We need an ankle trainer: a powered splint that slowly bends a patient's foot up and down after surgery or a stroke. Rehab dealers keep asking us for one for clinics and home loan. Count on 2,000 a year. Works cost should be about €200, because the dealer's margin comes on top. We're a sheet-metal shop with a small assembly bench. Our deburring drum takes nothing over 300 mm long, and there's €20,000 for tooling in all.

People will use it sitting upright, with the leg stretched out, and lying down. It should fit feet up to 260 mm long, and feet and calves up to 105 mm wide. From square I want at least 40 degrees toes down and 35 toes up, at up to 8 degrees a second. A foot on a stiff joint counts as 5 kg at mid-sole. If the power fails, the foot must stay where it is. Someone will also stand up with a foot still in it, so when it's upright and the foot is about level it has to carry 100 kg standing still, anywhere from the heel to the ball of the foot, 130 mm ahead of the ankle.

The base should stand on 300 x 170 mm, and the machine should weigh no more than 7 kg so that a therapist can carry it. Empty, it must pass the 10 degree tilt test. Moving parts should leave 25 mm for fingers, as in ISO 13854. It runs from our usual 12 V, 5 A adapter with a 5.5 x 2.5 mm plug. The patient needs to control it from a chair or bed with no cable to the hand. It gets wiped down daily, and whatever soft parts touch the shin and instep should come off for washing.

---

## What standing on it does to a small machine

Moving the foot is the easy case. 5 kg at mid-sole, 111 mm ahead of the ankle and 67 below it, pulls hardest with the toes 31° up: 5 × 9.81 × 0.130 = 6.4 N m. The moving tray's own weight brings that to about 8 N m, as an estimate.

Standing decides the structure. With the tray 3° toes up, 981 N on the ball of the foot acts 133.5 mm ahead of the ankle: 131 N m, held without power.

I set the range at 45° down and 40° up, so that a few degrees can be lost in foam and straps.

## Where the drive can go

A 170 mm base less a 105 mm foot leaves 32 mm a side. A stand, a calf frame and a foot tray nested on one axis take 4 + 2 + 3 + 2 + 3 mm, and a 3 mm liner makes 17.

| Drive | At the brief's limits | Result |
|---|---|---|
| Gearmotor beside the ankle | 15 mm left for a gearbox that holds 131 N m | doesn't fit |
| Screw actuator under the sole | 38 mm of gearbox and 25 for fingers put the tray 63 mm over the floor, against 43 with the drive behind | 20 mm higher, so it tips sooner |
| Screw actuator behind the calf, pushing the heel down | on an 80 mm crank, 131 / 0.080 = 1,640 N | chosen |

The crank sets the axis height: 80 + 10.5 for its eye + 25.5 for a finger + 4 for the stand's floor = 120 mm.

A bought 12 V actuator gives 400 N and holds 2,500 N. Its lever about the ankle is 80 mm in mid-travel, 60 with the toes down and 58 with them up. That gives 32, 24 and 23 N m against the 8 needed. The range uses 108 of its 110 mm stroke. At 12.5 mm/s the foot turns at 12.5 / 80 rad/s, or 9° a second, and up to 12° toward the ends, so the controller works out the ankle's angle from the actuator's potentiometer and slows the motor to the brief's 8. Its Tr12 x 3 screw locks itself: the thread's slope is 3 / (π × 10.5) = 0.09, just below the usual friction of steel on acetal, so I rely on the actuator's rated hold and add no brake. The motor takes 30 of the adapter's 60 W.

## Three postures on the same two pivots

The calf frame reclines about the ankle axis too, so one pair of pins serves both movements. A separate hinge would need a second pair and would shift the ankle over the base.

A friction clamp at 20 mm radius, with a friction of 0.15, would need 65.5 / (0.020 × 0.15) = 22 kN on each side. I use two spring index plungers at that radius instead. Each 5 mm pin takes 131 / (2 × 0.020) = 3,270 N and bears on the 3 mm calf plate with 218 MPa. That is above the yield of 5052 aluminium sheet, about 190 MPa, so the calf plates are steel.

The frame leans back 10, 45 or 90°. The middle stop equals the full toes-down angle, so the tray ends level there. In the last stop the frame lies on two rubber pads.

## Keeping toes and fingers off the floor

A level tray clears the bumpers by 47 − 14 = 33 mm. Upright, it mustn't go lower. A Hall switch in the right calf plate finds a magnet on the stand only in the two reclined stops. Anywhere else, or with a broken lead, a comparator ends the stroke at level. The price is only 10° of toes-down movement when upright.

The heel lugs' rim is an arc of 90.5 mm about the ankle, so the gap to the stand's rear cross bar stays 25.5 mm while they turn.

## Weight low, and little tooling

An all-steel machine would be top-heavy when reclined. An all-aluminium one would lose its ballast. So the stand, calf plates and tray are steel, and the metalwork that joins the calf plates is aluminium.

At 2,000 a year, laser cutting and folding need no press tools. Most of the tooling money goes into five small handset moulds, the rest into cutting dies for foam, fabric and the rear cover.

| Pieces | Material | Process |
|---|---|---|
| Stand, 4 mm; calf plates and foot tray, 3 mm | steel S235 | laser; stand and tray folded; pivot seats reamed; powder coat |
| Heel lugs, 6 mm; rib, 8 mm | steel S355 | laser, welded under the tray |
| Calf support, cross plate, shelf, bulkhead, 3 mm; hangers, 6 mm | aluminium 5052-H32 | laser, bent where needed, powder coat |
| Tie bar | aluminium 6061-T6 | turned |
| Pivot and eye pins | stainless 303 | turned |
| Pivot bushes | phosphor bronze | turned |
| Rear cover, 2 mm | ABS sheet | die-cut, bent hot |
| Liners, 3 mm | EVA foam | die-cut |
| Straps; pads | webbing; foam-backed fabric | laser; die-cut and sewn |
| Strap rings and bars | stainless 304 wire | bent |
| Handset shells, window frame, keys | ABS, polycarbonate, silicone | moulded |
| Angle scale | PET foil | laser |
| Two circuit boards | FR4 | etched, reflowed |

Laser cutting asks for flat outlines, so the welded pieces find their places by tabs and slots. The calf plates are about 310 mm long, and the flat blanks of stand and tray are longer still: too long for the drum, so all are brushed by hand.

## The pivots

No shaft may cross the leg. Each side has a short pin, clamped to the stand's cheek by an M5 screw, with a 14 mm journal for both moving frames. The calf plate's bush sees at most 3,270 N from the lock pin and 820 N from the actuator: 4,090 / (14 × 3) = 97 MPa, standing still. The bushes' flanges keep painted faces apart, with 0.6 mm of side play in each gap.

## Leads, handset and soft parts

The control board sits behind the calf in a box closed by the ABS cover, which lets radio through. The actuator's cable loops under the calf support, through a clip and a grommet, to the board. No lead crosses the ankle axis. A rocker switch on the right calf plate cuts the 12 V.

The handset is a radio unit with four keys, a display and two AAA cells. Shin and instep pads slide on 38 mm webbing and come off for washing.

## Assembly and service

1. Weld the heel crank to the tray, and the hangers, shelf and bulkhead to the calf support; coat them.
2. Press in the bushes and stick on the liners.
3. Slide the tie bar through the hangers, pin the actuator between them, mount the board, then close the calf frame with its plates and cross plate.
4. Nest tray and calf frame in the stand. Push the pivot pins in from inside and screw them from outside.
5. Pin the rod to the heel lugs, fit the plungers, thread the straps.

Four screws open the control box. A pin and a clip at each end release the actuator, once the cover is off and the cable's contacts are out of their plug, which is too wide for the grommet's hole.

## Check against the brief

| Target | Verdict |
|---|---|
| Foot 260 x 105, calf 105 mm | met: 288 mm from toe edge to lined heel; at least 113 mm clear |
| 40° down, 35° up | 45 and 40 in both reclined stops; missed upright, with 10 down; 40 there needs a much higher axis, which tips sooner, so I ask the buyer: will 10 do? |
| 8° a second; 5 kg at mid-sole | met by the actuator's ratings: 9° a second, 23 N m or more; not shown for long sessions: the motor's heat and the nut's wear must be checked against a duty rating from its maker |
| Holds without power | met by the actuator's rating: it holds 2,500 N; foot and tray load it with 8 / 0.058 = 140 N |
| 100 kg, upright and level | missed: the actuator holds 1,640 of 2,500 N, but I estimate a margin of 1.2 or less to yield at the tray's heel tongue and the calf support's M3 screws, and the plungers have no rating for 3,270 N from the side; tongue, screws, lock pins and the pins' holes in the calf plates must be made stronger, to the safety factor that IEC 60601-1 sets for parts that carry a patient |
| Base 300 x 170 mm | met: 272 x 150, without the rear foot asked for below; above it the plungers stand out to 200 mm, without their pull rings; in the last stop the frame also rests on the floor 188 mm behind the stand, and I must ask the buyer whether it may |
| 7 kg | met: 6.2 |
| 10° tilt, empty | to be tested: about 11° estimated at the middle stop, to be worked out with the toes fully up too, where the tray's weight lies highest; the rear foot must cover that |
| 25 mm for fingers | met under the toes, with 33 mm, while it is driven; not shown under the heel, where only 0.5 mm is to spare, less than welded sheet varies, so the axis must go up by a few millimetres; missed when the frame is raised by hand with the toes down, since the tray then comes down on the bumpers; missed at the sides, 7 mm between tray and cheek, and behind the cross plate, where the actuator swings to within about 3 mm, and under the rear cover, which comes down to about 1 mm off the floor in the last stop; a catch must stop the frame from being raised while the toes are more than 10° down, and guards must close the side gaps and the space behind the cross plate, and the cover must come to rest 25 mm up |
| Adapter, cable-free control | met: the motor takes 2.5 of 5 A, through a 5.5 x 2.5 mm socket; the handset works by radio |
| Wiping, washing | met: powder-coated frames; shin and instep pads come off; missed at the glued tendon pad, which can only be wiped, and whose fabric soaks that up: it must come off too |
| €200 works cost, €20,000 tooling | not costed: parts, hours, moulds and dies must be priced before release; served by the bought actuator, the laser-cut frames, the shared pivots and moulds for the handset only |

Two weak spots follow from the short base and the crank. A leg laid loosely on the reclined support can tip the machine back, so the leg must be strapped in with the thigh supported, or the stand screwed down by its corner holes. A strap can be forgotten, so the stand needs a fold-out rear foot that the frame can't recline without, shaped to leave the frame its place on the floor in the last stop, its length worked out from the leg's weight; opened, it will reach beyond the 300 mm, and I must ask the buyer for that room. And standing on it with the toes fully up raises the thrust to 981 × 137 / 58 = 2,300 N. The actuator holds that, but the frames' margin doesn't cover it. Forbidding it in the instructions won't stop a patient who gets up, so the stronger parts and the actuator's hold must be sized for every tray angle, and to the same safety factor: 2,500 / 2,300 is only 1.1.

The model that follows has none of these changes yet, and I won't release it without them, nor before the buyer has answered on the upright range, the frame's rest on the floor and the rear foot's room. Weight, tilt and cost then have to be worked out again.

design.py (build123d, millimetres) builds the pieces and their assembly, and ends with product, the parts list, where each made piece names the folder of its shop programs. Its other words: bodies: what moves as one, the first standing still; joins: how the copies of a body hold; joints: a tree, each at 0 in the pose drawn; after: joints that move first; holds_by: the pair that keeps a setting, or hand, or load; loops: pins that close a linkage; couples: gears, screws, belts and cables; cables: drawn only; order: each copy with the way it comes from, and how far; show: about six seconds of the product at work; along: threaded on before the wire is fixed; beside: lies by the product; bends: pressed aside as the other moves; in_place: wound, tied or threaded where it sits; carries: the load of its use; yearly: how many are made in a year; spec: the ratings, loads, sizes and flows of such a product; drives: what moves each axis; tools: tool points with their payload; unit: two parts of one bought reducer or screw. Part 1 of 3:

FILE: design.py
"""Ankle CPM trainer: a floor stand, a reclining calf frame and a driven foot tray on one axis, with its cordless handset."""
import math

from build123d import *


# ---- Axes and pose. x runs across the leg (+x is the user's left), the toes point to -y.
PAD_H = 1.5  # non-slip pads under the stand
AXIS_Z = 120  # ankle axis over the stand's underside
LEAN = 10  # the calf frame leans back so far in its first lock position
TOE_UP = 3  # the tray, from level
PLANTAR, DORSI = 45, 40  # ankle range from the tray square to the calf frame
RECLINED = PLANTAR - LEAN  # the second lock position, from the first; from here on the toes have their whole range, and the tray sinks no lower than level
LYING = 80  # the third
UPRIGHT_DOWN = TOE_UP  # in the first, the toes go down so far from the pose; a level tray leaves a finger room over the bumpers and the stand's floor
FINGER_GAP = 25.5  # the least under the tray, and between the heel lugs and the stand, the actuator's cap and the cross plate; ISO 13854 asks 25

# ---- Widths, from the middle to each frame's outer face
GAP = 2  # between two frames: a bush's flange and the side play
STAND_X, STAND_T, STAND_R = 75, 4, 5
PLATE_X, PLATE_T = STAND_X - STAND_T - GAP, 3
PLATE_IN = PLATE_X - PLATE_T
TRAY_X, TRAY_T, TRAY_R = PLATE_IN - GAP, 3, 3
TRAY_IN = TRAY_X - TRAY_T
LINER_T = 3
M3_CLEAR, M4_CLEAR = 3.4, 4.5

# ---- Stand: outlines are corners (y, z, radius)
STAND_FRONT, STAND_REAR = -218, 54
CHEEK_FRONT = [(STAND_FRONT, 0, 0), (STAND_FRONT, 14, 10), (-200, 37.5, 14), (-105, 41, 215)]
CHEEK_REAR = [(20, 92, 60), (27.5, 45, 8), (STAND_REAR, 34, 7), (STAND_REAR, 0, 0)]
LEFT_LOBE = [(-28, 118, 15), (-26, 152, 26), (30, 152, 26)]
RIGHT_LOBE = [(-30, 116, 20), (-23, 136, 3), (-16, 134, 0), (18, 120, 0), (23, 117, 2)]
RIGHT_LOBE_R = 22
CHEEK_WINDOWS = [
    [(-16, 95, 1), (-8, 91, 8), (-2.5, 92, 1), (4, 45, 3), (-11, 23.5, 2), (-35, 26, 100), (-61, 22, 2), (-70, 46, 2), (-39, 68, 150)],
    [(2.5, 15, 1.5), (13, 33, 4), (29, 27, 3), (26, 15, 2)],
    [(-194, 14.5, 2), (-194, 21, 2), (-171, 24, 3), (-168, 14.5, 2)],
]
CHEEK_SLOTS, CHEEK_SLOT_W = [((-98.5, 42), (-87.5, 17)), ((-121.5, 32.5), (-114.5, 17)), ((-146.5, 25.5), (-142.5, 17))], 5
FLOOR_OPEN_X, FLOOR_OPEN_R, FOOT_R = 44, 18, 10
FLOOR_BARS = [(-174, -122), (-38, 15)]  # the two cross bars that join the cheeks
CORNER_HOLES, CORNER_HOLE_D = [(s * 55, y) for s in (1, -1) for y in (-208, 44)], 5
BUMPERS = [(s * 58, -190) for s in (1, -1)]
FLOOR_PADS, FLOOR_PAD_D = [(s * 61, y) for s in (1, -1) for y in (-200, 50)], 8
LOCK_R, LOCK_ANGLE = 20, 20  # the plungers: from the axis, and forward of plumb
LOCK_AT = (-LOCK_R * math.sin(math.radians(LOCK_ANGLE)), AXIS_Z - LOCK_R * math.cos(math.radians(LOCK_ANGLE)))

# ---- Pivot
JOURNAL_D, SPIGOT_D, BUSH_D, BUSH_FLANGE_D, BUSH_BARREL, BUSH_CHAMFER = 14, 9, 16, 22, 3, 0.3
BUSH_TIGHT, JOURNAL_PLAY = 0.04, 0.1  # a bush closes by what it is pressed, and then runs with 0.06
PIVOT_PLAY, SIDE_PLAY = 0.05, 0.6  # each of the four gaps has this side play, for the powder coat and the folded frames' tolerance
BUSH_FLANGE_T = GAP - SIDE_PLAY
SHIM_D, SHIM_T = 20, 1  # DIN 988, under the pin's head
JOURNAL_L = 2 * (GAP + BUSH_BARREL) + SIDE_PLAY + SHIM_T
SPIGOT_L, PIVOT_HEAD_D, PIVOT_HEAD_H, PIVOT_THREAD, PIVOT_THREAD_L, PIVOT_KEY, PIVOT_KEY_L = 3.7, 16, 2.5, 5, 10, 5, 2.5
PIVOT_WASHER_D, PIVOT_WASHER_T = 18, 1.5

# ---- Head frame: the back face of the calf support, which carries the drive. Its places are (back, up) from its bottom edge.
HEAD_AT, HEAD_LEAN = (34, 170), 5  # in the calf frame
SUPPORT_T, SUPPORT_R = 3, 30
SUPPORT_SCREWS = [(-42.5, 23.5), (-42.5, 86.5)]
TIE_AT, TIE_D, TIE_PLAY, TIE_THREAD_L = (8, 81), 12, 0.3, 12
SWITCH_AT, SWITCH_HOLE = (19, 58), 20
SOCKET_AT, SOCKET_HOLE = (19, 33), 12.3
TOP_PIN = (48, 100)  # the actuator's upper eye

# ---- Calf frame, from the ankle axis
LOBE_R = 30
PLATE_FRONT = [(-22, 0, 0), (-22, 185, 200), (-17.5, 286, 26)]
PLATE_REAR = [(40, 273.5, 12), (55, 256.5, 8), (86, 252, 4), (78.5, 172, 4), (54, 160, 25), (22, 30, 20), (22, 0, 0)]
PLATE_WINDOW = [(0.5, 154, 3), (29.5, 149.5, 3), (6.5, 55, 2), (1.5, 55, 2)]
SLOT_L, SLOT_W = 44, 3  # for 38 mm webbing
UPPER_SLOT, LOWER_SLOT = (-12, 232.5), (-15, 89)
SUPPORT_SLOT_L = 39.5  # snug, so that the calf strap keeps its height
SIGHT_SLOT, SIGHT_SLOT_L = (1, 27), 12  # in the right plate
LOCK_HOLE_D = 5.2
LOCK_SENSOR_R, LOCK_SENSOR_ANGLE, LOCK_SENSOR_D, LOCK_SENSOR_PLAY = 17, 26.5, 6, 0.3  # a Hall switch in the right plate: from the axis, and behind the leg's line
MAGNET_D, MAGNET_T = 5, 1  # on the right cheek, where the Hall switch stands in the two reclined positions
CROSS_AT, CROSS_LEAN = (45.5, 37), 5  # the bottom edge of the cross plate's back; its pad meets the tendon with the ankle on the axis
CROSS_T, CROSS_R, CROSS_FRONT = 3, 24, [(-42, 0, 3), (-33.5, 60, 3)]  # (back, up) from that edge
CROSS_SCREWS = [(-36, 7), (-29, 51.5)]
CROSS_ARCH = (24, 43, 30)  # its crown (x, up, radius): the heel lugs rise into it with a finger's room, behind the soft pad
CALF_LINER = [(-22, 20, 0), (-22, 177, 1), (44, 168, 2), (44, 119.5, 0), (39, 99, 1), (17.5, 104, 0), (2, 42, 0), (0, 34, 0)]
CALF_LINER_GAP, CALF_LINER_R = 4, 4  # round the tray's ear, and at its lower front corner
SUPPORT_FRONT = [(-56.5, 4.5, 1), (-61, 108, 23)]  # corners of its flanges' front edge, in the head frame
SUPPORT_HEIGHTS = [(0, 92), (2, 108)]  # bottom and top edge where each bend starts and ends

# ---- Drive hangers, control box and rear cover, in the head frame
EYE_W, EYE_PLAY, LUG_T, LUG_R, BOX_T = 20, 0.5, 6, 10.5, 3  # hangers and heel lugs are alike in thickness; shelf and bulkhead are thinner
LUG_X = EYE_W / 2 + EYE_PLAY
EYE_PIN_D, EYE_HOLE_D, EYE_PIN_L, EYE_HEAD_D, EYE_HEAD_H = 8, 8.2, 37, 12, 2
CLIP_D, CLIP_OUTSIDE, CLIP_T = 6, 12, 0.7  # DIN 6799 - 6
COVER_T, COVER_R, COVER_BACK, COVER_BACK_X, COVER_WING, COVER_LOW, COVER_PLAY = 2, 2, 79, 40, (67, 47), 19, 0.5
LID_REST, LID_SLOT = TIE_AT[1] + TIE_D / 2, 62  # the cover's lid lies on the tie bar and the bulkhead, and is slotted for the actuator's eye
COVER_TOP, FLANGE_BACK, SHELF_TOP = LID_REST + COVER_T, COVER_BACK - COVER_T, COVER_LOW + BOX_T
BULKHEAD_X, FLANGE_X, FLANGE_R = 24, 27, 3  # the bulkhead stands on the right; its rear flange carries the cover
BOX_X, BOX_FRONT, HANGER_DEPTH = PLATE_IN - COVER_PLAY, -18, 25  # shelf and lid reach into the corners beside the calf support
HANGER = [(0, SHELF_TOP, 0), (HANGER_DEPTH, SHELF_TOP, 0), (HANGER_DEPTH, TOP_PIN[1] - LUG_R, 5), (TOP_PIN[0], TOP_PIN[1] - LUG_R, 0), (TOP_PIN[0], TOP_PIN[1] + LUG_R, 0),
          (26, TOP_PIN[1] + LUG_R, 25), (0, 90, 0)]
SHELF = [(BOX_X, BOX_FRONT, 1), (BOX_X, -4, 3), (28, HANGER_DEPTH, 10), (BOX_T - BULKHEAD_X, HANGER_DEPTH, 2), (BOX_T - BULKHEAD_X, FLANGE_BACK - COVER_PLAY, 1),
         (-38.5, FLANGE_BACK - COVER_PLAY, 2), (-BOX_X, 44.5, 2), (-BOX_X, BOX_FRONT, 1)]  # (x, back)
HANGER_TABS, SHELF_TABS, TAB_L, TAB_H, TAB_PLAY = (35, 65), (-20, 20), 10, 1.5, 0.2
COVER_SCREW_X, COVER_SCREWS, COVER_HOLE_D, REST_PAD_AT = 11, (34, 69), 4, (18, 79)
CABLE_CLIP_AT, CABLE_CLIP_BASE, CABLE_CLIP_T, CABLE_CLIP_BORE = (33, 11), 12, 1.5, 7
GROMMET_AT, GROMMET_BORE, GROMMET_HOLE, GROMMET_D, GROMMET_LIP, GROMMET_SLOT = (-58.5, CABLE_CLIP_AT[0]), 7, 10, 14, 1.5, 5
BOARD_AT, BOARD_SIZE, BOARD_T, BOARD_HOLES, STANDOFF_H = (44, 55), (58, 56), 1.6, (48, 48), 6

# ---- Foot tray, from the ankle axis
TRAY_DROP, TRAY_TOE, TRAY_HEEL, EAR_R = 73, -222, 28, 31
TRAY_WALL = [(TRAY_TOE, -53.5, 9), (-40, -27, 8), (-28, -8, 0), (0, 0, 0), (TRAY_HEEL, 0, 0)]
FOOT_SLOT, ANKLE_SLOT = (-103, -45, 8), (-12, -48, 47)  # y, z, slope
LOOP_SLOT = (40.5, 4)  # for both layers of an ankle strap's loop, but not for the bar in it
BALL_OF_FOOT = -130  # where a standing user's weight lies at the furthest
HEEL_START, HEEL_R, HEEL_BEND, HEEL_LIP = 30, 38, 80, 12  # the floor runs on as a lined tongue, rolled up between the heel and the drive
HEEL_X, HEEL_CORNER_R = 22, 10
HEEL_SWEEP = AXIS_Z - STAND_T - FINGER_GAP  # lugs, rib and the rod's end stay inside this radius, and so clear of the stand's rear cross bar
CRANK_R, CRANK_ANGLE = HEEL_SWEEP - LUG_R, 10  # the actuator's lower eye, and how far it lies below level: the end switches trip at the ends of the range
HEEL_PIN = (CRANK_R * math.cos(math.radians(CRANK_ANGLE)), -CRANK_R * math.sin(math.radians(CRANK_ANGLE)))
LUG_NOSE_ANGLE, LUG_NOSE_L = 12, 55  # forward of plumb, the lugs' rim runs out straight
HEEL_TABS, LUG_LIFT = (-55, 5), TAB_H + 0.5  # the lugs rise so far beside the tongue's end as their tabs go in
HEEL_RIB_T, HEEL_RIB_DEPTH, HEEL_RIB_END, HEEL_RIB_FULL = 8, 13, 5, 30
HEEL_RIB_Y = TRAY_HEEL - HEEL_RIB_T / 2
SCALE_R, SCALE_W, SCALE_T, SCALE_ARC = 30.5, 7, 0.5, 180  # the protractor on the right ear, which is read through the right plate's slot
TICK_STEP, TICKS_A_DECADE, TICK_L, LONG_TICK_L, TICK_W, TICK_DEPTH, TICK_MARGIN = 2, 5, 2.5, 4.5, 0.15, 0.3, 0.5

# ---- Bought actuator, down from its upper eye: a 5000 rpm motor, two spur stages of 20:1 in all, a Tr12 x 3 screw and a potentiometer along its tube
ACTUATOR_CLOSED, ACTUATOR_STROKE, ACTUATOR_N, ACTUATOR_HOLDS, MOTOR_RPM = 220, 110, 400, 2500, 5000
MODULE, TOOTH_SHIFT, PINION_TEETH, FIRST_TEETH, SECOND_TEETH = 0.5, 0.3, 12, 48, 60
FIRST_STAGE, SECOND_STAGE, GEAR_W, ARBOR_D = 20, 26, 5.5, 3
CLUSTER_X = MODULE * (PINION_TEETH + SECOND_TEETH) / 2
MOTOR_X = CLUSTER_X + MODULE * (PINION_TEETH + FIRST_TEETH) / 2
GEARBOX_W, GEARBOX_WALL, GEARBOX_TOP, GEARBOX_SEAM, GEARBOX_FLOOR, GEARBOX_BOTTOM = 38, 2, 16, 21, 34, 43
LID_SCREWS, LID_SEAT, LID_BOSS_D = [(x, side * y) for x, y in ((14, 15), (43, 11)) for side in (1, -1)], 18.5, 6.6
ARBOR_TOP = GEARBOX_TOP + 1
MOTOR_D, MOTOR_END = 35, 158
MOTOR_SCREWS, MOTOR_FACE_T, MOTOR_WALL, MOTOR_PILOT_D = [(MOTOR_X, side * 9.5) for side in (1, -1)], 3, 1.2, 12
ARMATURE_D, ARMATURE_TOP, ARMATURE_L, COMMUTATOR_D = 23, 71, 50, 9
BEARING_BORE, BEARING_D, BEARING_W, BEARING_TOP, CIRCLIP_T = 8, 22, 11, 36, 1  # 30/8, double-row angular contact, 3.4 kN along its axis at rest, with a DIN 472 ring
BEARING_RING_T, BALL_D, BALL_ROWS = 2.2, 4, (3, 8)
SCREW_D, SCREW_LEAD, SCREW_END_D, DRIVE_NUT_L, NUT_SPIGOT_L = 12, 3, 6, 12, 16
LOCK_NUT_D, LOCK_NUT_FLATS, LOCK_NUT_H, STUD_L = 5, 8, 5, 5.8  # on the lead screw's upper end
TUBE_D, TUBE_END, CAP_LIP, CAP_L = 30, 180, 1, 4
TUBE_BORE, TUBE_TOP, CHANNEL_X, PILOT_L, TIGHT = 22, 49, 17.8, 6, 0.02
ROD_D, ROD_BORE, ROD_TOP = 20, 16, 50
ROD_L = ACTUATOR_CLOSED - ROD_TOP - DRIVE_NUT_L
END_SWITCH = (6.5, 5.8, 12.8)  # two lie in the tube's channel
TRACK_W, TRACK_T, TRACK_FLOOR, TRACK_L = 6, 0.5, 12.5, 120  # the potentiometer's track, in a groove of the tube
WIPER_W, WIPER_T, WIPER_L, WIPER_PRESS = 4, 0.2, 6.5, 0.3  # its leaf presses with 1.1 to 2.2 N over the nut's play in the tube
WIPER_TIP = ROD_TOP + 3.5  # from the upper eye, with the actuator closed
CABLE_ENTRY, MOTOR_CABLE_D = (MOTOR_X + 2, GEARBOX_WALL - GEARBOX_W / 2, -30), 4.5
ACTUATOR_SPEED = MOTOR_RPM / 60 * PINION_TEETH ** 2 / (FIRST_TEETH * SECOND_TEETH) * SCREW_LEAD

# ---- Bought fittings
PLUNGER_D, PLUNGER_TIP_X, PLUNGER_THREAD_L, PLUNGER_HEX_L, PLUNGER_PIN_D, PLUNGER_TRAVEL = 8, PLATE_X + 0.8, 18, 6.5, 5, 5
PLUNGER_PITCH, PLUNGER_STEM_D, PLUNGER_EYE_D, PLUNGER_NUT = 1, 3, 2.6, (13, 4)
PLUNGER_EYE = PLUNGER_THREAD_L + PLUNGER_HEX_L + 3
PULL_RING_R, PULL_RING_WIRE, PULL_RING_TURNS = 8, 1, 1.9
BUMPER_D, BUMPER_TOP_D, BUMPER_H, BUMPER_SEAT = 15, 12.5, 10, 2.8
SWITCH_BEZEL, SWITCH_LIP, SWITCH_DEPTH, SWITCH_BALL, SWITCH_TIP, SWITCH_TAB_PITCH, SWITCH_TAB_L = 23, 2, 14, 16.6, 10, 5.5, 8
SOCKET_D, SOCKET_L, SOCKET_TAG_PITCH, SOCKET_TAG_L = 12, 14, 4, 4.5
POWER_PLUG, MOTOR_PLUG, SENSOR_PLUG = (-6, 16), (-2, -16), (15, -17.5)  # on the control board
POWER_WAYS, MOTOR_WAYS = 2, 5  # so that neither plug fits the other's header
VH_PITCH, VH_BASE, VH_H, XH_PITCH, XH_BASE, XH_H = 3.96, 3.2, 16.5, 2.5, 2, 9.8  # JST VH and XH
SENSOR_TAIL, SENSOR_TAIL_T = [(12, 12, 1), (-9, 12, 8), (-9, 164, 8), (50, 164, 0), (50, 158, 0), (-3, 158, 2), (-3, 19, 2), (12, 19, 1)], 0.25  # under the right calf liner

# ---- Straps and pads lie slack, their soft curves as rolled folds
# A fold is (place along the strap, skew, angle, inside radius). "ring" names the end that carries a ring, and "swing" how that hangs.
# "hook" names the face that carries the hook tab: the one that meets the strap's own pile when the tail is turned back through its ring.
WEB_W, WEB_T = 38, 1.5
PAD_L, PAD_W, PAD_T, PAD_R, BINDING_W, SLEEVE_L = 112, 70, 5, 18, 6, 58
SLEEVE_GRIP = 0.3  # a sleeve is sewn tight, and so keeps its pad where it is slid to
ARCH, ARCH_R = 65, 45  # the strap over a front pad
TENDON_PAD_FRONT, TENDON_PAD_LOW, TENDON_PAD_HIGH, TENDON_PAD_R = -36, -6, 66, 5  # it lies in the cross plate
HOOK_L, HOOK_W, HOOK_T = 40, 36, 1
RING_L, RING_W, RING_R, RING_WIRE, RING_GAP = 45, 19, 3.5, 3, 3
LOOP_OVER, LOOP_RETURN, LOOP_END = 30, 9.3, 17  # an end that is turned back and bar-tacked; the ring hooks into this loop by its gap
BAR_L, BAR_LEG, BAR_OFF = 45, 7, 2.6  # an ankle strap's loop holds a wire bar that is longer than its slot, so far off the wall while the strap is slack
NECK, LAYER_PITCH, SEWN_LAP = 30, WEB_T + 0.1, 30  # the loop closes at this angle; its end comes back through the slot and is box-stitched over that lap
CALF_STRAP_Y, STRAP_SLANT = 5, 22  # the shin and foot straps lie aslant in their slots
CALF_STRAP = {"start": -294.5, "end": 191.5, "ring": 1, "swing": 11, "hook": -1, "folds": [
    (48, 0, 54, 6), (69, 0, -54, 3), (94.5, -17, 152, 4), (142, 52, 28, 20),
    (-48, 0, 54, 6), (-69, 0, -54, 3), (-94, 14, 137, 4), (-138, -6, 48, 20), (-205.5, 36, -97, 5)]}
SHIN_STRAP = {"start": -60.5, "end": 389, "ring": -1, "swing": -70, "hook": -1, "folds": [
    (32.5, -35, -99, 2), (45.5, -40, 106, 3), (98, 0, -ARCH, ARCH_R), (145, 25, 118, 4), (162, 12, 66, 6), (223, 39, -115, 2), (255.5, 20, 103, 2), (277, 31, -165, 4), (331, 18, -36, 15),
    (-16, -26, -86, 3), (-28.5, -33, 30, 10)]}
ANKLE_STRAP = {"end": 222, "ring": 0, "bar": True, "hook": 1, "folds": [(7.5, 11, 59, 3.1), (61.5, 0, -ARCH, ARCH_R), (118.5, 12, 159, 3), (150, 37, -59, 20)]}
ANKLE_RING_STRAP = {"end": 69.5, "ring": 1, "bar": True, "swing": 163, "folds": [(6, 4, 74, 3.1), (37, 13, 9, 15)]}
FOOT_STRAP = {"start": -75.5, "end": 311, "ring": -1, "swing": -41, "hook": -1, "folds": [
    (20, 36, 50, 4), (69, 0, -ARCH, ARCH_R), (113, -13, 39, 1.5), (119.5, -12, -136, 1.5), (152.5, -35, 137, 2), (194, -26, 154, 3.5), (256, -16, -79, 6),
    (-6, 12, 56, 3), (-34.5, 27, -128, 12)]}

# ---- Handset, lying on its back: y runs from its lower end, z up from its back
HANDSET_W, HANDSET_L, HANDSET_H, HANDSET_TOP_R, HANDSET_BOTTOM_R = 42, 152, 15, 6, 13
BAND_LOW, BAND_HIGH, WINDOW_Y, WINDOW_STEP, FRONT_EDGE_R = 7, 11.5, 115, 0.25, 3
WALL, DRAFT, BACK_EDGE_R, BAY_Y, SEAM, RIB_T, ROOT_R = 1.4, 1, 5, 62, 0.1, 1.1, 0.35
CEILING = HANDSET_H - WALL
KEY_L, KEY_W, KEY_PITCH, KEY_PLAY, KEY_PROUD = 31, 9.2, 13, 0.2, 0.2
KEYS = [104.5 - k * KEY_PITCH for k in range(4)]  # start and pause, flex and stretch, speed, intensity
TACT_SWITCHES, TACT_H, TACT_GAP = [(0, y) for y in KEYS[:2]] + [(x, y) for y in KEYS[2:] for x in (-10, 10)], 2.5, 0.3
MAT_T, MAT_POSTS = 1, [(x, y - KEY_PITCH / 2) for y in KEYS[:3] for x in (-6, 6)]
BOSS_X, BAY_BOSS_Y, FRONT_BOSS_Y, HOOD_BOSS_Y = 16, 34, KEYS[0] - KEY_PITCH / 2, 146
BOSS_D, BOSS_PILOT, SCREW_CLEAR, SCREW_WELL, SCREW_SEAT = 4.4, 1.9, 2.4, 4.6, 5.8  # 2.2 mm tapping screws
GUIDE_RIBS = (18, 50)
HANDSET_BOARD_W, HANDSET_BOARD_END, HANDSET_BOARD_T = 38, 149.5, 1
BOARD_TOP = BAND_LOW + HANDSET_BOARD_T
DISPLAY_Y, DISPLAY_SIZE, DISPLAY_HEADER = 131.5, (27, 27.5), 12.2  # 0.96 inch OLED module
HOLDER_Y, HOLDER_SIZE, CELL_PITCH, CELL_D, CELL_L = 33.5, (24.5, 52, 12), 11.5, 10.3, 44.3  # two AAA cells
HOLDER_WALL, CELL_Z, CONTACT_SIZE, CONTACT_PIP, CONTACT_WIRE = 1.5, 6.75, (8, 7, 0.6), 0.5, 0.6
LEAD_PADS = [(-15, 70), (15, 70)]  # minus and plus
HANDSET_AT, HANDSET_TURN = (175, -30), 30

CENTRED_ON_FLOOR, CENTRED_UNDER = (Align.CENTER, Align.CENTER, Align.MIN), (Align.CENTER, Align.CENTER, Align.MAX)


def leaned(point, origin, lean):
    """A place (y, z) in a frame that stands at origin and leans back by lean degrees, seen from outside that frame."""
    c, s = math.cos(math.radians(lean)), math.sin(math.radians(lean))
    return origin[0] + point[0] * c + point[1] * s, origin[1] - point[0] * s + point[1] * c


def outline(corners):
    """A flat face through corners (u, v, radius)."""
    with BuildSketch(mode=Mode.PRIVATE) as sketch:
        with BuildLine():
            Polyline(*[corner[:2] for corner in corners], close=True)
        make_face()
        for u, v, radius in corners:
            if radius:
                fillet(sketch.vertices().sort_by_distance((u, v, 0))[0], radius)
    face = sketch.face()
    return face if face.normal_at().Z > 0 else -face


def mirrored(corners):
    """The corners of an outline's other half."""
    return [(-u, v, radius) for u, v, radius in reversed(corners)]


def channel(half, height, t, r):
    """The section of a folded channel: its underside on v = 0, its legs up."""
    return outline([(-half, height, 0), (-half, 0, r + t), (half, 0, r + t), (half, height, 0), (half - t, height, 0), (half - t, t, r), (t - half, t, r), (t - half, height, 0)])


def allowance(angle, radius, t):
    """The flat length of a rolled bend, along the middle of the sheet."""
    return math.radians(abs(angle)) * (radius + t / 2)


def rolled(fold, t, share):
    """Carries the line of a blank that lies a share of the way through one fold to where the fold puts it."""
    at, skew, angle, radius = fold
    onward = Vector(math.cos(math.radians(skew)), -math.sin(math.radians(skew))) * math.copysign(1, at)
    inward, length = Vector(0, 0, math.copysign(1, angle)), allowance(angle, radius, t)
    centre = Vector(at, 0) - onward * (length / 2) + inward * (radius + t / 2)
    return Pos(centre) * Location((0, 0, 0), onward.cross(inward), abs(angle) * share) * Pos(-centre - onward * (length * share))


def along(folds, t, x):
    """Where the place x on a blank's middle line lies once it is folded."""
    place = Location()
    for fold in sorted(folds, key=lambda f: abs(f[0])):
        if 0 < fold[0] < x or x < fold[0] < 0:
            place *= rolled(fold, t, 1)
    return place * Pos(x, 0)


def fold_up(blank, t, folds):
    """A blank, lying about z = 0, rolled at each fold (place on x, skew, angle up, inside radius). What lies at the origin stays flat."""
    parts, base = [], blank
    for side in (1, -1):
        place, rest = Location(), None
        for fold in sorted((f for f in folds if f[0] * side > 0), key=lambda f: abs(f[0])):
            at, skew, angle, radius = fold
            onward = Vector(math.cos(math.radians(skew)), -math.sin(math.radians(skew))) * side
            start, end = (Plane(Vector(at, 0) + onward * (k * allowance(angle, radius, t) / 2), z_dir=onward) for k in (-1, 1))
            uncut = base if rest is None else rest
            flat, beyond = uncut.split(start, Keep.BOTTOM), uncut.split(end, Keep.TOP)
            if rest is None:
                base = flat
            else:
                parts.append(place * Solid.extrude(Pos(0, 0, -t / 2) * flat, (0, 0, t)))
            first, last = (sorted((Vector(v) for v in face.vertices() if abs(plane.to_local_coords(Vector(v)).Z) < 1e-4), key=lambda p: p.Y) for face, plane in ((flat, start), (beyond, end)))
            sections, steps, up = [], 4 + int(abs(angle) / 20), Vector(0, 0, t / 2)
            for k in range(steps + 1):
                a, b = (first[i] + (last[i] - first[i]) * (k / steps) for i in (0, -1))
                sections.append(rolled(fold, t, k / steps) * Wire.make_polygon([a - up, b - up, b + up, a + up]))
            if all((q - p).cross(onward).length < 1e-4 for p, q in zip(first, last)):
                inward = Vector(0, 0, math.copysign(1, angle))
                parts.append(place * Solid.revolve(Face(sections[0]), abs(angle), Axis(start.origin + inward * (radius + t / 2), onward.cross(inward))))
            else:
                parts.append(place * Solid.make_loft(sections))
            place, rest = place * rolled(fold, t, 1), beyond
        if rest is not None:
            parts.append(place * Solid.extrude(Pos(0, 0, -t / 2) * rest, (0, 0, t)))
    middle = Solid.extrude(Pos(0, 0, -t / 2) * base, (0, 0, t))
    return middle.fuse(*parts, glue=True) if parts else middle


# ---------------------------------------------------------------- Stand
def cheek_sketch(right):
    with BuildSketch(mode=Mode.PRIVATE) as cheek:
        add(outline(CHEEK_FRONT + (RIGHT_LOBE if right else LEFT_LOBE) + CHEEK_REAR))
        if right:
            with Locations((0, AXIS_Z)):
                Circle(RIGHT_LOBE_R)
        for window in CHEEK_WINDOWS:
            add(outline(window), mode=Mode.SUBTRACT)
        for top, bottom in CHEEK_SLOTS:
            SlotCenterPoint((Vector(top) + Vector(bottom)) / 2, top, CHEEK_SLOT_W, mode=Mode.SUBTRACT)
    return cheek.sketch


def make_stand():
    with BuildPart() as stand:
        extrude(Plane.YZ * cheek_sketch(right=False), STAND_X, dir=(1, 0, 0))
        extrude(Plane.YZ * cheek_sketch(right=True), STAND_X, dir=(-1, 0, 0))
        extrude(Plane.XZ * channel(STAND_X, 2 * AXIS_Z, STAND_T, STAND_R), -STAND_FRONT, both=True, mode=Mode.INTERSECT)
        with BuildSketch():
            (toe, front_bar), (rear_bar, heel) = FLOOR_BARS
            with Locations((0, (front_bar + rear_bar) / 2)):
                RectangleRounded(2 * FLOOR_OPEN_X, rear_bar - front_bar, FLOOR_OPEN_R)
            for bar, end in ((toe, STAND_FRONT), (heel, STAND_REAR)):
                half = [(FLOOR_OPEN_X, bar, FLOOR_OPEN_R), (FLOOR_OPEN_X, end, FOOT_R), (FLOOR_OPEN_X + FOOT_R + 2, end, 0), (FLOOR_OPEN_X + FOOT_R + 2, 1.1 * end, 0)]
                add(outline(half + mirrored(half)))
            with Locations(*CORNER_HOLES):
                Circle(CORNER_HOLE_D / 2)
            with Locations(*BUMPERS):
                Circle(3 / 2)  # M3
        extrude(amount=STAND_T, mode=Mode.SUBTRACT)
        with BuildSketch(Plane.YZ):
            with Locations((0, AXIS_Z)):
                Circle(SPIGOT_D / 2)
            with Locations(LOCK_AT):
                Circle(PLUNGER_D / 2)  # M8 x 1
        extrude(amount=STAND_X, both=True, mode=Mode.SUBTRACT)
    return stand.part


def make_pivot_pin():
    """Its shoulder bears on the inside of the stand's cheek at z = 0; the head is toward the leg."""
    journal, spigot, top = (JOURNAL_D - JOURNAL_PLAY) / 2, (SPIGOT_D - PIVOT_PLAY) / 2, -JOURNAL_L - PIVOT_HEAD_H
    with BuildPart() as pin:
        with BuildSketch(Plane.XZ):
            Polygon((0, top), (PIVOT_HEAD_D / 2 - 1, top), (PIVOT_HEAD_D / 2, top + 1), (PIVOT_HEAD_D / 2, -JOURNAL_L), (journal, -JOURNAL_L), (journal, -0.5), (journal - 0.5, 0),
                    (spigot, 0), (spigot, SPIGOT_L - 0.5), (spigot - 0.5, SPIGOT_L), (0, SPIGOT_L), align=None)
        revolve(axis=Axis.Z)
        with Locations((0, 0, SPIGOT_L)):
            Hole(4.2 / 2)
            CounterSinkHole(PIVOT_THREAD / 2, PIVOT_THREAD / 2 + 0.25, PIVOT_THREAD_L, 120)  # M5
        with BuildSketch(Plane.XY.offset(top)):
            RegularPolygon(PIVOT_KEY / 2, 6, major_radius=False)  # for a 5 mm hexagon key
        extrude(amount=PIVOT_KEY_L, mode=Mode.SUBTRACT)
    return pin.part


def make_pivot_bush():
    """The underside of its flange, which takes the side thrust, lies on z = 0. Once the pivot is closed it is captive."""
    with BuildPart() as bush:
        Cylinder(BUSH_FLANGE_D / 2, BUSH_FLANGE_T, align=CENTRED_ON_FLOOR)
        Cylinder((BUSH_D + BUSH_TIGHT) / 2, BUSH_BARREL, align=CENTRED_UNDER)
        Hole(JOURNAL_D / 2)
        chamfer(bush.edges().group_by(Axis.Z)[0], BUSH_CHAMFER)
    return bush.part


# ---------------------------------------------------------------- Calf frame
def on_head(point):
    return leaned(point, HEAD_AT, HEAD_LEAN)


LOCKS = [leaned((0, -LOCK_R), (0, 0), LOCK_ANGLE - LEAN - recline) for recline in (0, RECLINED, LYING)]
LOCK_SENSOR_AT = leaned((0, LOCK_SENSOR_R), (0, 0), LOCK_SENSOR_ANGLE)
MAGNETS = [leaned(LOCK_SENSOR_AT, (0, 0), LEAN + recline) for recline in (RECLINED, LYING)]
PLATE_SCREWS = [on_head(p) for p in SUPPORT_SCREWS] + [leaned(p, CROSS_AT, CROSS_LEAN) for p in CROSS_SCREWS]


def calf_plate(right):
    with BuildPart() as plate:
        with BuildSketch():
            add(outline(PLATE_FRONT + PLATE_REAR))
            Circle(LOBE_R)
            add(outline(PLATE_WINDOW), mode=Mode.SUBTRACT)
            with Locations(UPPER_SLOT, LOWER_SLOT):
                SlotOverall(SLOT_L, SLOT_W, rotation=90, mode=Mode.SUBTRACT)
            if right:
                with Locations(SIGHT_SLOT):
                    SlotOverall(SIGHT_SLOT_L, SLOT_W, rotation=90, mode=Mode.SUBTRACT)
        extrude(amount=PLATE_T)
        Hole(BUSH_D / 2)
        with Locations(*LOCKS):
            Hole(LOCK_HOLE_D / 2)
        with Locations(*PLATE_SCREWS):
            Hole(M3_CLEAR / 2)
        with Locations(on_head(TIE_AT)):
            Hole(M4_CLEAR / 2)
        if right:
            with Locations(on_head(SWITCH_AT)):
                Hole(SWITCH_HOLE / 2)  # 20 mm round rocker switch
            with Locations(on_head(SOCKET_AT)):
                Hole(SOCKET_HOLE / 2)  # M12 barrel socket
            with Locations(LOCK_SENSOR_AT):
                Hole((LOCK_SENSOR_D + LOCK_SENSOR_PLAY) / 2)
    return plate.part


def make_left_calf_plate():
    return calf_plate(right=False)


def make_right_calf_plate():
    return calf_plate(right=True)


def make_calf_liner():
    with BuildPart() as liner:
        with BuildSketch() as face:
            add(outline(CALF_LINER))
            Circle(EAR_R + CALF_LINER_GAP, mode=Mode.SUBTRACT)
            fillet(face.vertices().sort_by(Axis.Y)[0], CALF_LINER_R)
            add(outline(PLATE_WINDOW), mode=Mode.SUBTRACT)
            with Locations(LOWER_SLOT):
                SlotOverall(SLOT_L, SLOT_W, rotation=90, mode=Mode.SUBTRACT)
        extrude(amount=LINER_T)
    return liner.part


SUPPORT_WEB = PLATE_IN - SUPPORT_T - SUPPORT_R  # half of its flat back


def trough_blank(t, radius, slot):
    """The flat of the calf support or of its liner, and its two folds."""
    bend = allowance(90, radius, t)
    flange = SUPPORT_WEB + bend - SUPPORT_R - SUPPORT_T  # less a place's "back" gives its place in the flat
    (low_start, high_start), (low_end, high_end) = SUPPORT_HEIGHTS
    half = [(SUPPORT_WEB, low_start, 0), (SUPPORT_WEB + bend, low_end, 0), *[(flange - back, up, r) for back, up, r in SUPPORT_FRONT], (SUPPORT_WEB + bend, high_end, 0), (SUPPORT_WEB, high_start, 0)]
    with BuildSketch(mode=Mode.PRIVATE) as blank:
        add(outline(half + mirrored(half)))
        for side in (1, -1):
            back, up = leaned((UPPER_SLOT[0] - HEAD_AT[0], UPPER_SLOT[1] - (SLOT_L - slot) / 2 - HEAD_AT[1]), (0, 0), -HEAD_LEAN)
            with Locations((side * (flange - back), up)):
                SlotOverall(slot, SLOT_W, rotation=90 - side * HEAD_LEAN, mode=Mode.SUBTRACT)
    return blank.face(), [(side * (SUPPORT_WEB + bend / 2), 0, 90, radius) for side in (1, -1)]


def support_blank():
    trough, folds = trough_blank(SUPPORT_T, SUPPORT_R, SUPPORT_SLOT_L)
    with BuildSketch(mode=Mode.PRIVATE) as blank:
        add(trough)
        for x, t in ((LUG_X, LUG_T), (-LUG_X - LUG_T, LUG_T), (-BULKHEAD_X, BOX_T)):
            with Locations(*[(x + t / 2, up) for up in HANGER_TABS]):
                Rectangle(t + TAB_PLAY, TAB_L + TAB_PLAY, mode=Mode.SUBTRACT)  # slots for the tabs of hangers and bulkhead
        with Locations(*[(x, SHELF_TOP - BOX_T / 2) for x in SHELF_TABS]):
            Rectangle(TAB_L + TAB_PLAY, BOX_T + TAB_PLAY, mode=Mode.SUBTRACT)  # and of the shelf
    return blank.face(), folds


def tapped_trough(blank, folds, t, screws):
    """A rolled plate between the calf plates. Its flanges point forward, along +z."""
    with BuildPart() as trough:
        add(fold_up(blank, t, folds))
        with BuildSketch(Plane.YZ):
            with Locations(*[(up, -back - t / 2) for back, up in screws]):
                Circle(3 / 2)  # M3
        extrude(amount=PLATE_IN, both=True, mode=Mode.SUBTRACT)
    return trough.part


def make_calf_support():
    return tapped_trough(*support_blank(), SUPPORT_T, SUPPORT_SCREWS)


def make_support_liner():
    blank, folds = trough_blank(LINER_T, SUPPORT_R - LINER_T, SLOT_L)
    with BuildPart() as liner:
        add(fold_up(blank, LINER_T, folds))
    return liner.part


def cross_blank(t=CROSS_T, radius=CROSS_R, front=CROSS_FRONT, arched=True):
    """The flat of the cross plate, or of a layer that lies in it, and its two folds."""
    web, bend = PLATE_IN - CROSS_T - CROSS_R, allowance(90, radius, t)
    arch = [CROSS_ARCH, (web + bend, 0, 0)] if arched else []
    half = arch + [(web + bend - CROSS_R - CROSS_T - back, up, r) for back, up, r in front]
    return outline(half + mirrored(half)), [(side * (web + bend / 2), 0, 90, radius) for side in (1, -1)]


def make_cross_plate():
    """The trough that carries the tendon pad and keeps the actuator from the leg."""
    return tapped_trough(*cross_blank(), CROSS_T, CROSS_SCREWS)


def make_hanger():
    """Two of them, tabbed and welded to the calf support and threaded on the tie bar, reach over the gearbox to the actuator's eye."""
    with BuildPart() as plate:
        with BuildSketch():
            add(outline(HANGER))
            with Locations(TOP_PIN):
                Circle(LUG_R)
            with Locations(*[(0, up) for up in HANGER_TABS]):
                Rectangle(2 * TAB_H, TAB_L)
        extrude(amount=LUG_T)
        with Locations(TOP_PIN):
            Hole(EYE_HOLE_D / 2)
        with Locations(TIE_AT):
            Hole((TIE_D + TIE_PLAY) / 2)
    return plate.part


def support_plan(play=0):
    """The room that the calf support takes, as (x, back)."""
    x, r = PLATE_IN + play, SUPPORT_R + SUPPORT_T + play
    return outline([(-x, -2 * r, 0), (x, -2 * r, 0), (x, play, r), (-x, play, r)])


def make_shelf():
    """A rib across the calf support's back, under the hangers. On the right it is the floor of the control box."""
    with BuildPart() as shelf:
        with BuildSketch() as plan:
            add(outline(SHELF))
            add(support_plan(), mode=Mode.SUBTRACT)
            fillet(plan.vertices().group_by(Axis.Y)[0].sort_by(Axis.X)[1:3], 1)
            with Locations(*[(x, 0) for x in SHELF_TABS]):
                Rectangle(TAB_L, 2 * TAB_H)
            with Locations(GROMMET_AT):
                Circle(GROMMET_HOLE / 2, mode=Mode.SUBTRACT)
                Rectangle(GROMMET_D, GROMMET_SLOT, align=(Align.MAX, Align.CENTER), mode=Mode.SUBTRACT)  # the cables are laid in from the side
            fillet(plan.vertices().sort_by_distance((*GROMMET_AT, 0))[:4], 1)
        extrude(amount=BOX_T)
    return shelf.part


STANDOFFS = [(BOARD_AT[0] + u * BOARD_HOLES[0] / 2, BOARD_AT[1] + v * BOARD_HOLES[1] / 2) for u in (-1, 1) for v in (-1, 1)]


def make_bulkhead():
    """Shuts the control box off from the actuator, and carries the board and the cover."""
    bend, reach, notch = FLANGE_BACK - BOX_T - FLANGE_R, BULKHEAD_X + FLANGE_X, TIE_D / 2 + TIE_PLAY
    low_top, tie_back, tie_under = LID_REST - COVER_R, TIE_AT[0] + notch, TIE_AT[1] - notch
    wall = [(0, SHELF_TOP, 0), (bend - 1, SHELF_TOP, 0), (bend - 1, low_top, 0), (bend - 3, LID_REST, 2), (tie_back, LID_REST, 1), (tie_back, tie_under, notch), (0, tie_under, 0)]
    flange = [(bend - 1, 0, 0), (FLANGE_BACK, 0, FLANGE_R + BOX_T), (FLANGE_BACK, reach, 0), (FLANGE_BACK - BOX_T, reach, 0), (FLANGE_BACK - BOX_T, BOX_T, FLANGE_R), (bend - 1, BOX_T, 0)]
    with BuildPart() as plate:
        with BuildSketch():
            add(outline(wall))
            with Locations(*[(0, up) for up in HANGER_TABS]):
                Rectangle(2 * TAB_H, TAB_L)
        extrude(amount=BOX_T)
        with Locations(*STANDOFFS):
            Hole(3 / 2)  # M3
        extrude(Plane.XZ.offset(-low_top) * outline(flange), low_top - SHELF_TOP)
        fillet(plate.edges().filter_by(Axis.X).group_by(Axis.Z)[-1], 3)
        with BuildSketch(Plane.YZ.offset(FLANGE_BACK)):
            with Locations(*[(up, BULKHEAD_X + side * COVER_SCREW_X) for side in (1, -1) for up in COVER_SCREWS]):
                Circle(3 / 2)  # M3
        extrude(amount=-BOX_T, mode=Mode.SUBTRACT)
    return plate.part


TIE_L = 2 * PLATE_IN


def make_tie_bar():
    with BuildPart() as bar:
        Cylinder(TIE_D / 2, TIE_L)
        chamfer(bar.edges().filter_by(GeomType.CIRCLE), 0.5)
        with Locations(Pos(0, 0, TIE_L / 2), Pos(0, 0, -TIE_L / 2) * Rot(180, 0, 0)):
            Hole(4 / 2, TIE_THREAD_L)  # M4
            Hole(3.3 / 2, TIE_THREAD_L + 3)
    return bar.part


CLIP_AT = 2 * (LUG_X + LUG_T) + 0.8


def make_eye_pin():
    """The underside of its head lies on z = 0."""
    with BuildPart() as pin:
        Cylinder(EYE_HEAD_D / 2, EYE_HEAD_H, align=CENTRED_UNDER)
        Cylinder((EYE_PIN_D - PIVOT_PLAY) / 2, EYE_PIN_L, align=CENTRED_ON_FLOOR)
        ends = pin.edges().filter_by(GeomType.CIRCLE).group_by(Axis.Z)
        chamfer(ends[0] + ends[-1], 0.5)
        with BuildSketch(Plane.XY.offset(CLIP_AT)):
            Circle(EYE_PIN_D)
            Circle(CLIP_D / 2, mode=Mode.SUBTRACT)
        extrude(amount=CLIP_T + 0.05, mode=Mode.SUBTRACT)  # groove for a DIN 6799 - 6 clip
    return pin.part

def make_rear_cover():
    """Back and lid of the control box and hood of the gearbox, in the head frame. It is plastic, so that the radio passes."""
    (wing_x, wing_back), outer_r = COVER_WING, COVER_R + COVER_T
    slant = math.atan2(COVER_BACK - wing_back, wing_x - COVER_BACK_X)
    outer = [(wing_x, wing_back, 0), (COVER_BACK_X, COVER_BACK, outer_r)]
    inner = [(COVER_BACK_X - COVER_T * math.tan(slant / 2), FLANGE_BACK, COVER_R), (wing_x - COVER_T * math.sin(slant), wing_back - COVER_T * math.cos(slant), 0)]
    relief, lid_back, hinge_x, slot_x = COVER_TOP - outer_r - 1, COVER_BACK - outer_r - 1, COVER_BACK_X - 9, LUG_X + LUG_T + COVER_PLAY
    lid = [(COVER_BACK_X + (COVER_BACK - lid_back) / math.tan(slant), lid_back, 2), (BOX_X, wing_back + (wing_x - BOX_X) * math.tan(slant), 2), (BOX_X, BOX_FRONT + 3, 1),
           (slot_x, BOX_FRONT + 3, 0), (slot_x, LID_SLOT, 2)]
    bend = [(COVER_BACK, relief, 0), (COVER_BACK, COVER_TOP, outer_r), (lid_back, COVER_TOP, 0), (lid_back, LID_REST, 0), (FLANGE_BACK, LID_REST, COVER_R), (FLANGE_BACK, relief, 0)]
    with BuildPart() as cover:
        extrude(Plane.XY.offset(COVER_LOW) * outline(outer + mirrored(outer) + mirrored(inner) + inner), LID_REST - COVER_PLAY - COVER_LOW)
        with Locations((0, COVER_BACK, relief)):
            Box(2 * (hinge_x + 3), 2 * outer_r, outer_r, align=CENTRED_ON_FLOOR, mode=Mode.SUBTRACT)
        extrude(Plane.YZ * outline(bend), hinge_x, both=True)
        with BuildSketch(Plane.XY.offset(LID_REST)):
            add(outline(lid + mirrored(lid)))
            add(support_plan(COVER_PLAY), mode=Mode.SUBTRACT)
        extrude(amount=COVER_T)
        with BuildSketch(Plane.XZ.offset(-COVER_BACK)):
            with Locations(*[(side * COVER_SCREW_X, up) for side in (1, -1) for up in COVER_SCREWS]):
                Circle(COVER_HOLE_D / 2)  # roomy, for the welded bulkhead's tolerance
        extrude(amount=COVER_T, mode=Mode.SUBTRACT)
    return cover.part


# ---------------------------------------------------------------- Foot tray
def wall_sketch(bottom):
    with BuildSketch(mode=Mode.PRIVATE) as wall:
        add(outline([(TRAY_TOE, bottom, 0), *TRAY_WALL, (TRAY_HEEL, bottom, 0)]))
        Circle(EAR_R)
        for (y, z, slope), size in ((FOOT_SLOT, (SLOT_L, SLOT_W)), (ANKLE_SLOT, LOOP_SLOT)):
            with Locations((y, z)):
                SlotOverall(*size, rotation=slope, mode=Mode.SUBTRACT)
    return wall.sketch


def on_tongue(radius, lip=HEEL_LIP):
    """A place (y, z) on the tongue's straight lip, so far from the middle of its bend."""
    return leaned((lip, -radius), (HEEL_START, TRAY_T - TRAY_DROP + HEEL_R), -HEEL_BEND)


def tongue_face(radius):
    """Corners of the tongue's inner or outer face, from the floor up to its end."""
    floor = TRAY_T - TRAY_DROP + HEEL_R - radius
    return [(HEEL_START + radius * math.tan(math.radians(HEEL_BEND / 2)), floor, radius), (*on_tongue(radius), 0)]


def make_foot_tray():
    floor = TRAY_T - TRAY_DROP
    tongue = [(TRAY_HEEL, -TRAY_DROP, 0), *tongue_face(HEEL_R + TRAY_T), *reversed(tongue_face(HEEL_R)), (TRAY_HEEL, floor, 0)]
    with BuildPart() as tray:
        extrude(Plane.YZ * wall_sketch(-TRAY_DROP), TRAY_X, both=True)
        extrude(Pos(0, 0, -TRAY_DROP) * (Plane.XZ * channel(TRAY_X, 2 * TRAY_DROP, TRAY_T, TRAY_R)), -TRAY_TOE, both=True, mode=Mode.INTERSECT)
        extrude(Plane.YZ * outline(tongue), HEEL_X, both=True)
        for at, radius in (((TRAY_HEEL, floor - TRAY_T / 2), TRAY_T / 2), (on_tongue(HEEL_R + TRAY_T / 2), HEEL_CORNER_R)):
            fillet([tray.edges().sort_by_distance((side * HEEL_X, *at))[0] for side in (1, -1)], radius)
        with BuildSketch(Plane.XY.offset(-TRAY_DROP)):
            with Locations(*[(side * (LUG_X + LUG_T / 2), y) for side in (1, -1) for y in HEEL_TABS]):
                Rectangle(LUG_T + TAB_PLAY, TAB_L + TAB_PLAY)  # slots for the heel lugs' tabs
        extrude(amount=TRAY_T, mode=Mode.SUBTRACT)
        with BuildSketch(Plane.YZ):
            Circle(BUSH_D / 2)
        extrude(amount=TRAY_X, both=True, mode=Mode.SUBTRACT)
    return tray.part


def make_heel_lug():
    """Two of them, tabbed and welded all along under the tray and its tongue, are the crank that the actuator turns. Their rim is an unbroken arc about the ankle."""
    nose, rim_end = leaned((-LUG_NOSE_L, -HEEL_SWEEP), (0, 0), LUG_NOSE_ANGLE), leaned((HEEL_SWEEP, 0), (0, 0), CRANK_ANGLE)
    rim_start, eye_front = leaned((0, -HEEL_SWEEP), (0, 0), LUG_NOSE_ANGLE), leaned((-LUG_R, 0), HEEL_PIN, -CRANK_ANGLE)
    with BuildPart() as lug:
        with BuildSketch():
            with BuildLine():
                CenterArc(HEEL_PIN, LUG_R, -CRANK_ANGLE, 180 + 2 * CRANK_ANGLE)
                Polyline(eye_front, on_tongue(HEEL_R + TRAY_T, HEEL_LIP + LUG_LIFT), on_tongue(HEEL_R + TRAY_T, 0))
                RadiusArc(on_tongue(HEEL_R + TRAY_T, 0), (HEEL_START, -TRAY_DROP), HEEL_R + TRAY_T)
                FilletPolyline((nose[0], -TRAY_DROP), nose, rim_start, radius=2)
                Line((HEEL_START, -TRAY_DROP), (nose[0], -TRAY_DROP))
                RadiusArc(rim_start, rim_end, -HEEL_SWEEP)
            make_face()
            with Locations(*[(y, -TRAY_DROP) for y in HEEL_TABS]):
                Rectangle(TAB_L, 2 * TAB_H)
            with Locations((HEEL_RIB_Y, -TRAY_DROP)):
                Rectangle(HEEL_RIB_T + TAB_PLAY, 2 * HEEL_RIB_END, mode=Mode.SUBTRACT)
        extrude(amount=LUG_T)
        with Locations(HEEL_PIN):
            Hole(EYE_HOLE_D / 2)
    return lug.part


def make_heel_rib():
    """Halved into both lugs and welded across under the tray and round its bends, it takes the actuator's thrust to the walls."""
    half = [(TRAY_X, TRAY_R, 0), (TRAY_X, -HEEL_RIB_END, 4), (HEEL_RIB_FULL, -HEEL_RIB_DEPTH, 40)]
    with BuildPart() as rib:
        with BuildSketch():
            add(outline(half + mirrored(half)))
            add(channel(TRAY_X, TRAY_DROP, TRAY_T, TRAY_R), mode=Mode.SUBTRACT)
            with Locations(*[(side * (LUG_X + LUG_T / 2), -HEEL_RIB_END) for side in (1, -1)]):
                Rectangle(LUG_T + TAB_PLAY, HEEL_RIB_DEPTH, align=(Align.CENTER, Align.MAX), mode=Mode.SUBTRACT)
        extrude(amount=HEEL_RIB_T)
    return rib.part


def scale_ticks():
    """Each tick of the protractor: its angle and its length."""
    return [(k * TICK_STEP, TICK_L if k % TICKS_A_DECADE else LONG_TICK_L) for k in range(SCALE_ARC // TICK_STEP + 1)]


def make_angle_scale():
    """A self-adhesive arc of dark foil, engraved every 2 degrees."""
    with BuildPart() as protractor:
        with BuildSketch():
            Circle(SCALE_R)
            Circle(SCALE_R - SCALE_W, mode=Mode.SUBTRACT)
            split(bisect_by=Plane.ZX.offset(-2 * TICK_MARGIN))
        extrude(amount=SCALE_T)
        with BuildSketch(Plane.XY.offset(SCALE_T)):
            for angle, length in scale_ticks():
                with PolarLocations(SCALE_R - TICK_MARGIN - length / 2, 1, angle):
                    Rectangle(length, TICK_W)
        extrude(amount=-TICK_DEPTH, mode=Mode.SUBTRACT)
    return protractor.part


def sole_blank():
    """The flat of the sole liner, its x toward the heel, and the fold that lays it up the tongue."""
    radius = HEEL_R - LINER_T
    bend = allowance(HEEL_BEND, radius, LINER_T)
    half = [(TRAY_TOE, TRAY_IN - LINER_T, 1), (TRAY_HEEL, TRAY_IN - LINER_T, 1), (TRAY_HEEL, HEEL_X, TRAY_T / 2), (HEEL_START + bend + HEEL_LIP, HEEL_X, HEEL_CORNER_R)]
    return outline(half + [(u, -v, r) for u, v, r in reversed(half)]), [(HEEL_START + bend / 2, 0, HEEL_BEND, radius)]


def make_sole_liner():
    blank, folds = sole_blank()
    with BuildPart() as liner:
        add(fold_up(blank, LINER_T, folds))
    return liner.part


def make_wall_liner():
    with BuildPart() as liner:
        with BuildSketch():
            add(wall_sketch(-TRAY_DROP + TRAY_T + TRAY_R))
            Circle(SHIM_D / 2 + 0.5, mode=Mode.SUBTRACT)
        extrude(amount=LINER_T)
    return liner.part


# ---------------------------------------------------------------- Bought parts
def make_button_screw(d, length):
    """ISO 7380."""
    head, height, key = 1.9 * d, 0.55 * d, {3: 2, 4: 2.5, 5: 3}[d]
    with BuildPart() as screw:
        with BuildSketch(Plane.XZ):
            with BuildLine():
                Polyline((0.2 * head, height), (0, height), (0, -length), (0.38 * d, -length), (d / 2, 0.12 * d - length), (d / 2, 0), (head / 2, 0), (head / 2, 0.15 * height))
                RadiusArc((head / 2, 0.15 * height), (0.2 * head, height), -0.6 * head)
            make_face()
        revolve(axis=Axis.Z)
        with BuildSketch(Plane.XY.offset(height)):
            RegularPolygon(key / 2, 6, major_radius=False)
        extrude(amount=-0.65 * height, mode=Mode.SUBTRACT)
    return screw.part


def make_pan_screw(d, length, head, height, point):
    """ISO 7045, or a tapping screw if it has a long point."""
    with BuildPart() as screw:
        with BuildSketch(Plane.XZ):
            Polygon((0, -length), (max(d / 2 - point, 0.2), -length), (d / 2, point - length), (d / 2, 0), (head / 2, 0), (head / 2, height), (0, height), align=None)
        revolve(axis=Axis.Z)
        fillet(screw.edges().group_by(Axis.Z)[-1], height / 2)
        with BuildSketch(Plane.XY.offset(height)):
            Rectangle(head / 2, head / 9)
            Rectangle(head / 9, head / 2)
        extrude(amount=-height / 2, mode=Mode.SUBTRACT)
    return screw.part


def make_washer(bore, outside, t):
    with BuildPart() as washer:
        Cylinder(outside / 2, t, align=CENTRED_ON_FLOOR)
        Hole(bore / 2)
    return washer.part


def make_nut(d, across_flats, height):
    with BuildPart() as nut:
        Cylinder(0.59 * across_flats, height, align=CENTRED_ON_FLOOR)
        chamfer(nut.edges().filter_by(GeomType.CIRCLE), 0.08 * across_flats)
        with BuildSketch():
            RegularPolygon(across_flats / 2, 6, major_radius=False)
            Circle(d / 2, mode=Mode.SUBTRACT)
        extrude(amount=height, mode=Mode.INTERSECT)
    return nut.part


def make_clip():
    """DIN 6799 - 6."""
    with BuildPart() as clip:
        with BuildSketch():
            Circle(CLIP_OUTSIDE / 2)
            Circle(CLIP_D / 2, mode=Mode.SUBTRACT)
            Rectangle(CLIP_OUTSIDE, 0.8 * CLIP_D, align=(Align.MIN, Align.CENTER), mode=Mode.SUBTRACT)
        extrude(amount=CLIP_T)
    return clip.part


def make_magnet():
    with BuildPart() as magnet:
        Cylinder(MAGNET_D / 2, MAGNET_T, align=CENTRED_ON_FLOOR)
        chamfer(magnet.edges().filter_by(GeomType.CIRCLE), 0.15)
    return magnet.part


def make_cable_clip():
    """Self-adhesive; the cables are pressed in through its slit and run along x."""
    with BuildPart() as clip:
        with BuildSketch():
            RectangleRounded(CABLE_CLIP_BASE, CABLE_CLIP_BASE, 1)
        extrude(amount=CABLE_CLIP_T)
        with BuildSketch(Plane.YZ):
            with Locations((0, CABLE_CLIP_T + CABLE_CLIP_BORE / 2)):
                Circle(CABLE_CLIP_BORE / 2 + 1.2)
                Circle(CABLE_CLIP_BORE / 2 - 0.1, mode=Mode.SUBTRACT)
                Rectangle(CABLE_CLIP_BORE, 1.5, align=(Align.MIN, Align.CENTER), mode=Mode.SUBTRACT)
        extrude(amount=CABLE_CLIP_BASE / 4, both=True)
    return clip.part


def make_grommet():
    """Slit, so that it goes round the cables; its groove starts at z = 0."""
    with BuildPart() as grommet:
        with Locations((0, 0, -GROMMET_LIP), (0, 0, BOX_T)):
            Cylinder(GROMMET_D / 2, GROMMET_LIP, align=CENTRED_ON_FLOOR)
        Cylinder(GROMMET_HOLE / 2, BOX_T, align=CENTRED_ON_FLOOR)
        ends = grommet.edges().group_by(Axis.Z)
        fillet(ends[0] + ends[-1], 1)
        Hole(GROMMET_BORE / 2)
    return grommet.part


def make_floor_pad():
    with BuildPart() as pad:
        Cone(0.42 * FLOOR_PAD_D, FLOOR_PAD_D / 2, PAD_H, align=CENTRED_UNDER)
    return pad.part


def make_bumper():
    """A screw-on rubber foot, its seat on z = 0."""
    with BuildPart() as bumper:
        Cone(BUMPER_TOP_D / 2, BUMPER_D / 2, BUMPER_H, align=CENTRED_UNDER)
        fillet(bumper.edges().group_by(Axis.Z)[0], 1.1)
        with Locations(Pos(0, 0, -BUMPER_H) * Rot(180, 0, 0)):
            CounterBoreHole(3.3 / 2, 6.8 / 2, BUMPER_H - BUMPER_SEAT)
        with Locations((0, 0, -BUMPER_SEAT)):
            Cylinder(8.4 / 2, 1, align=CENTRED_ON_FLOOR, mode=Mode.SUBTRACT)  # its washer, moulded in
    return bumper.part


def make_plunger_body():
    """Its threaded end lies on z = 0."""
    with BuildPart() as body:
        Cylinder(PLUNGER_D / 2, PLUNGER_THREAD_L, align=CENTRED_ON_FLOOR)
        chamfer(body.edges().group_by(Axis.Z)[0], 0.4)
        with BuildSketch(Plane.XY.offset(PLUNGER_THREAD_L)):
            RegularPolygon(PLUNGER_D / 2, 6, major_radius=False)
        extrude(amount=PLUNGER_HEX_L)
        with Locations(Rot(180, 0, 0)):
            CounterBoreHole(PLUNGER_STEM_D / 2 + 0.05, PLUNGER_PIN_D / 2 + 0.03, 2 * PLUNGER_TRAVEL)
    return body.part


def make_plunger_pin():
    nose, stem, shoulder = PLUNGER_PIN_D / 2 - 0.01, PLUNGER_STEM_D / 2, PLUNGER_THREAD_L + PLUNGER_HEX_L
    with BuildPart() as pin:
        with BuildSketch(Plane.XZ):
            Polygon((0, -PLUNGER_TRAVEL), (nose - 0.4, -PLUNGER_TRAVEL), (nose, 0.4 - PLUNGER_TRAVEL), (nose, PLUNGER_TRAVEL), (stem, PLUNGER_TRAVEL), (stem, shoulder),
                    (nose, shoulder), (nose, PLUNGER_EYE + 2), (nose - 0.5, PLUNGER_EYE + 2.5), (0, PLUNGER_EYE + 2.5), align=None)
        revolve(axis=Axis.Z)
        with Locations((0, 0, PLUNGER_EYE)):
            Cylinder(PLUNGER_EYE_D / 2, 2 * PLUNGER_PIN_D, rotation=(90, 0, 0), mode=Mode.SUBTRACT)
    return pin.part


def make_pull_ring():
    """A split ring of two turns, which hangs in the plunger's eye at the origin."""
    pitch = PULL_RING_WIRE + 0.05
    height = PULL_RING_TURNS * pitch
    coil = Pos(PULL_RING_R, 0, -height / 2) * Rot(0, 0, -180 * PULL_RING_TURNS) * Helix(pitch=pitch, height=height, radius=PULL_RING_R)
    with BuildPart() as ring:
        with BuildSketch(Plane(coil @ 0, z_dir=coil % 0)):
            Circle(PULL_RING_WIRE / 2)
        sweep(path=coil, is_frenet=True)
    return ring.part
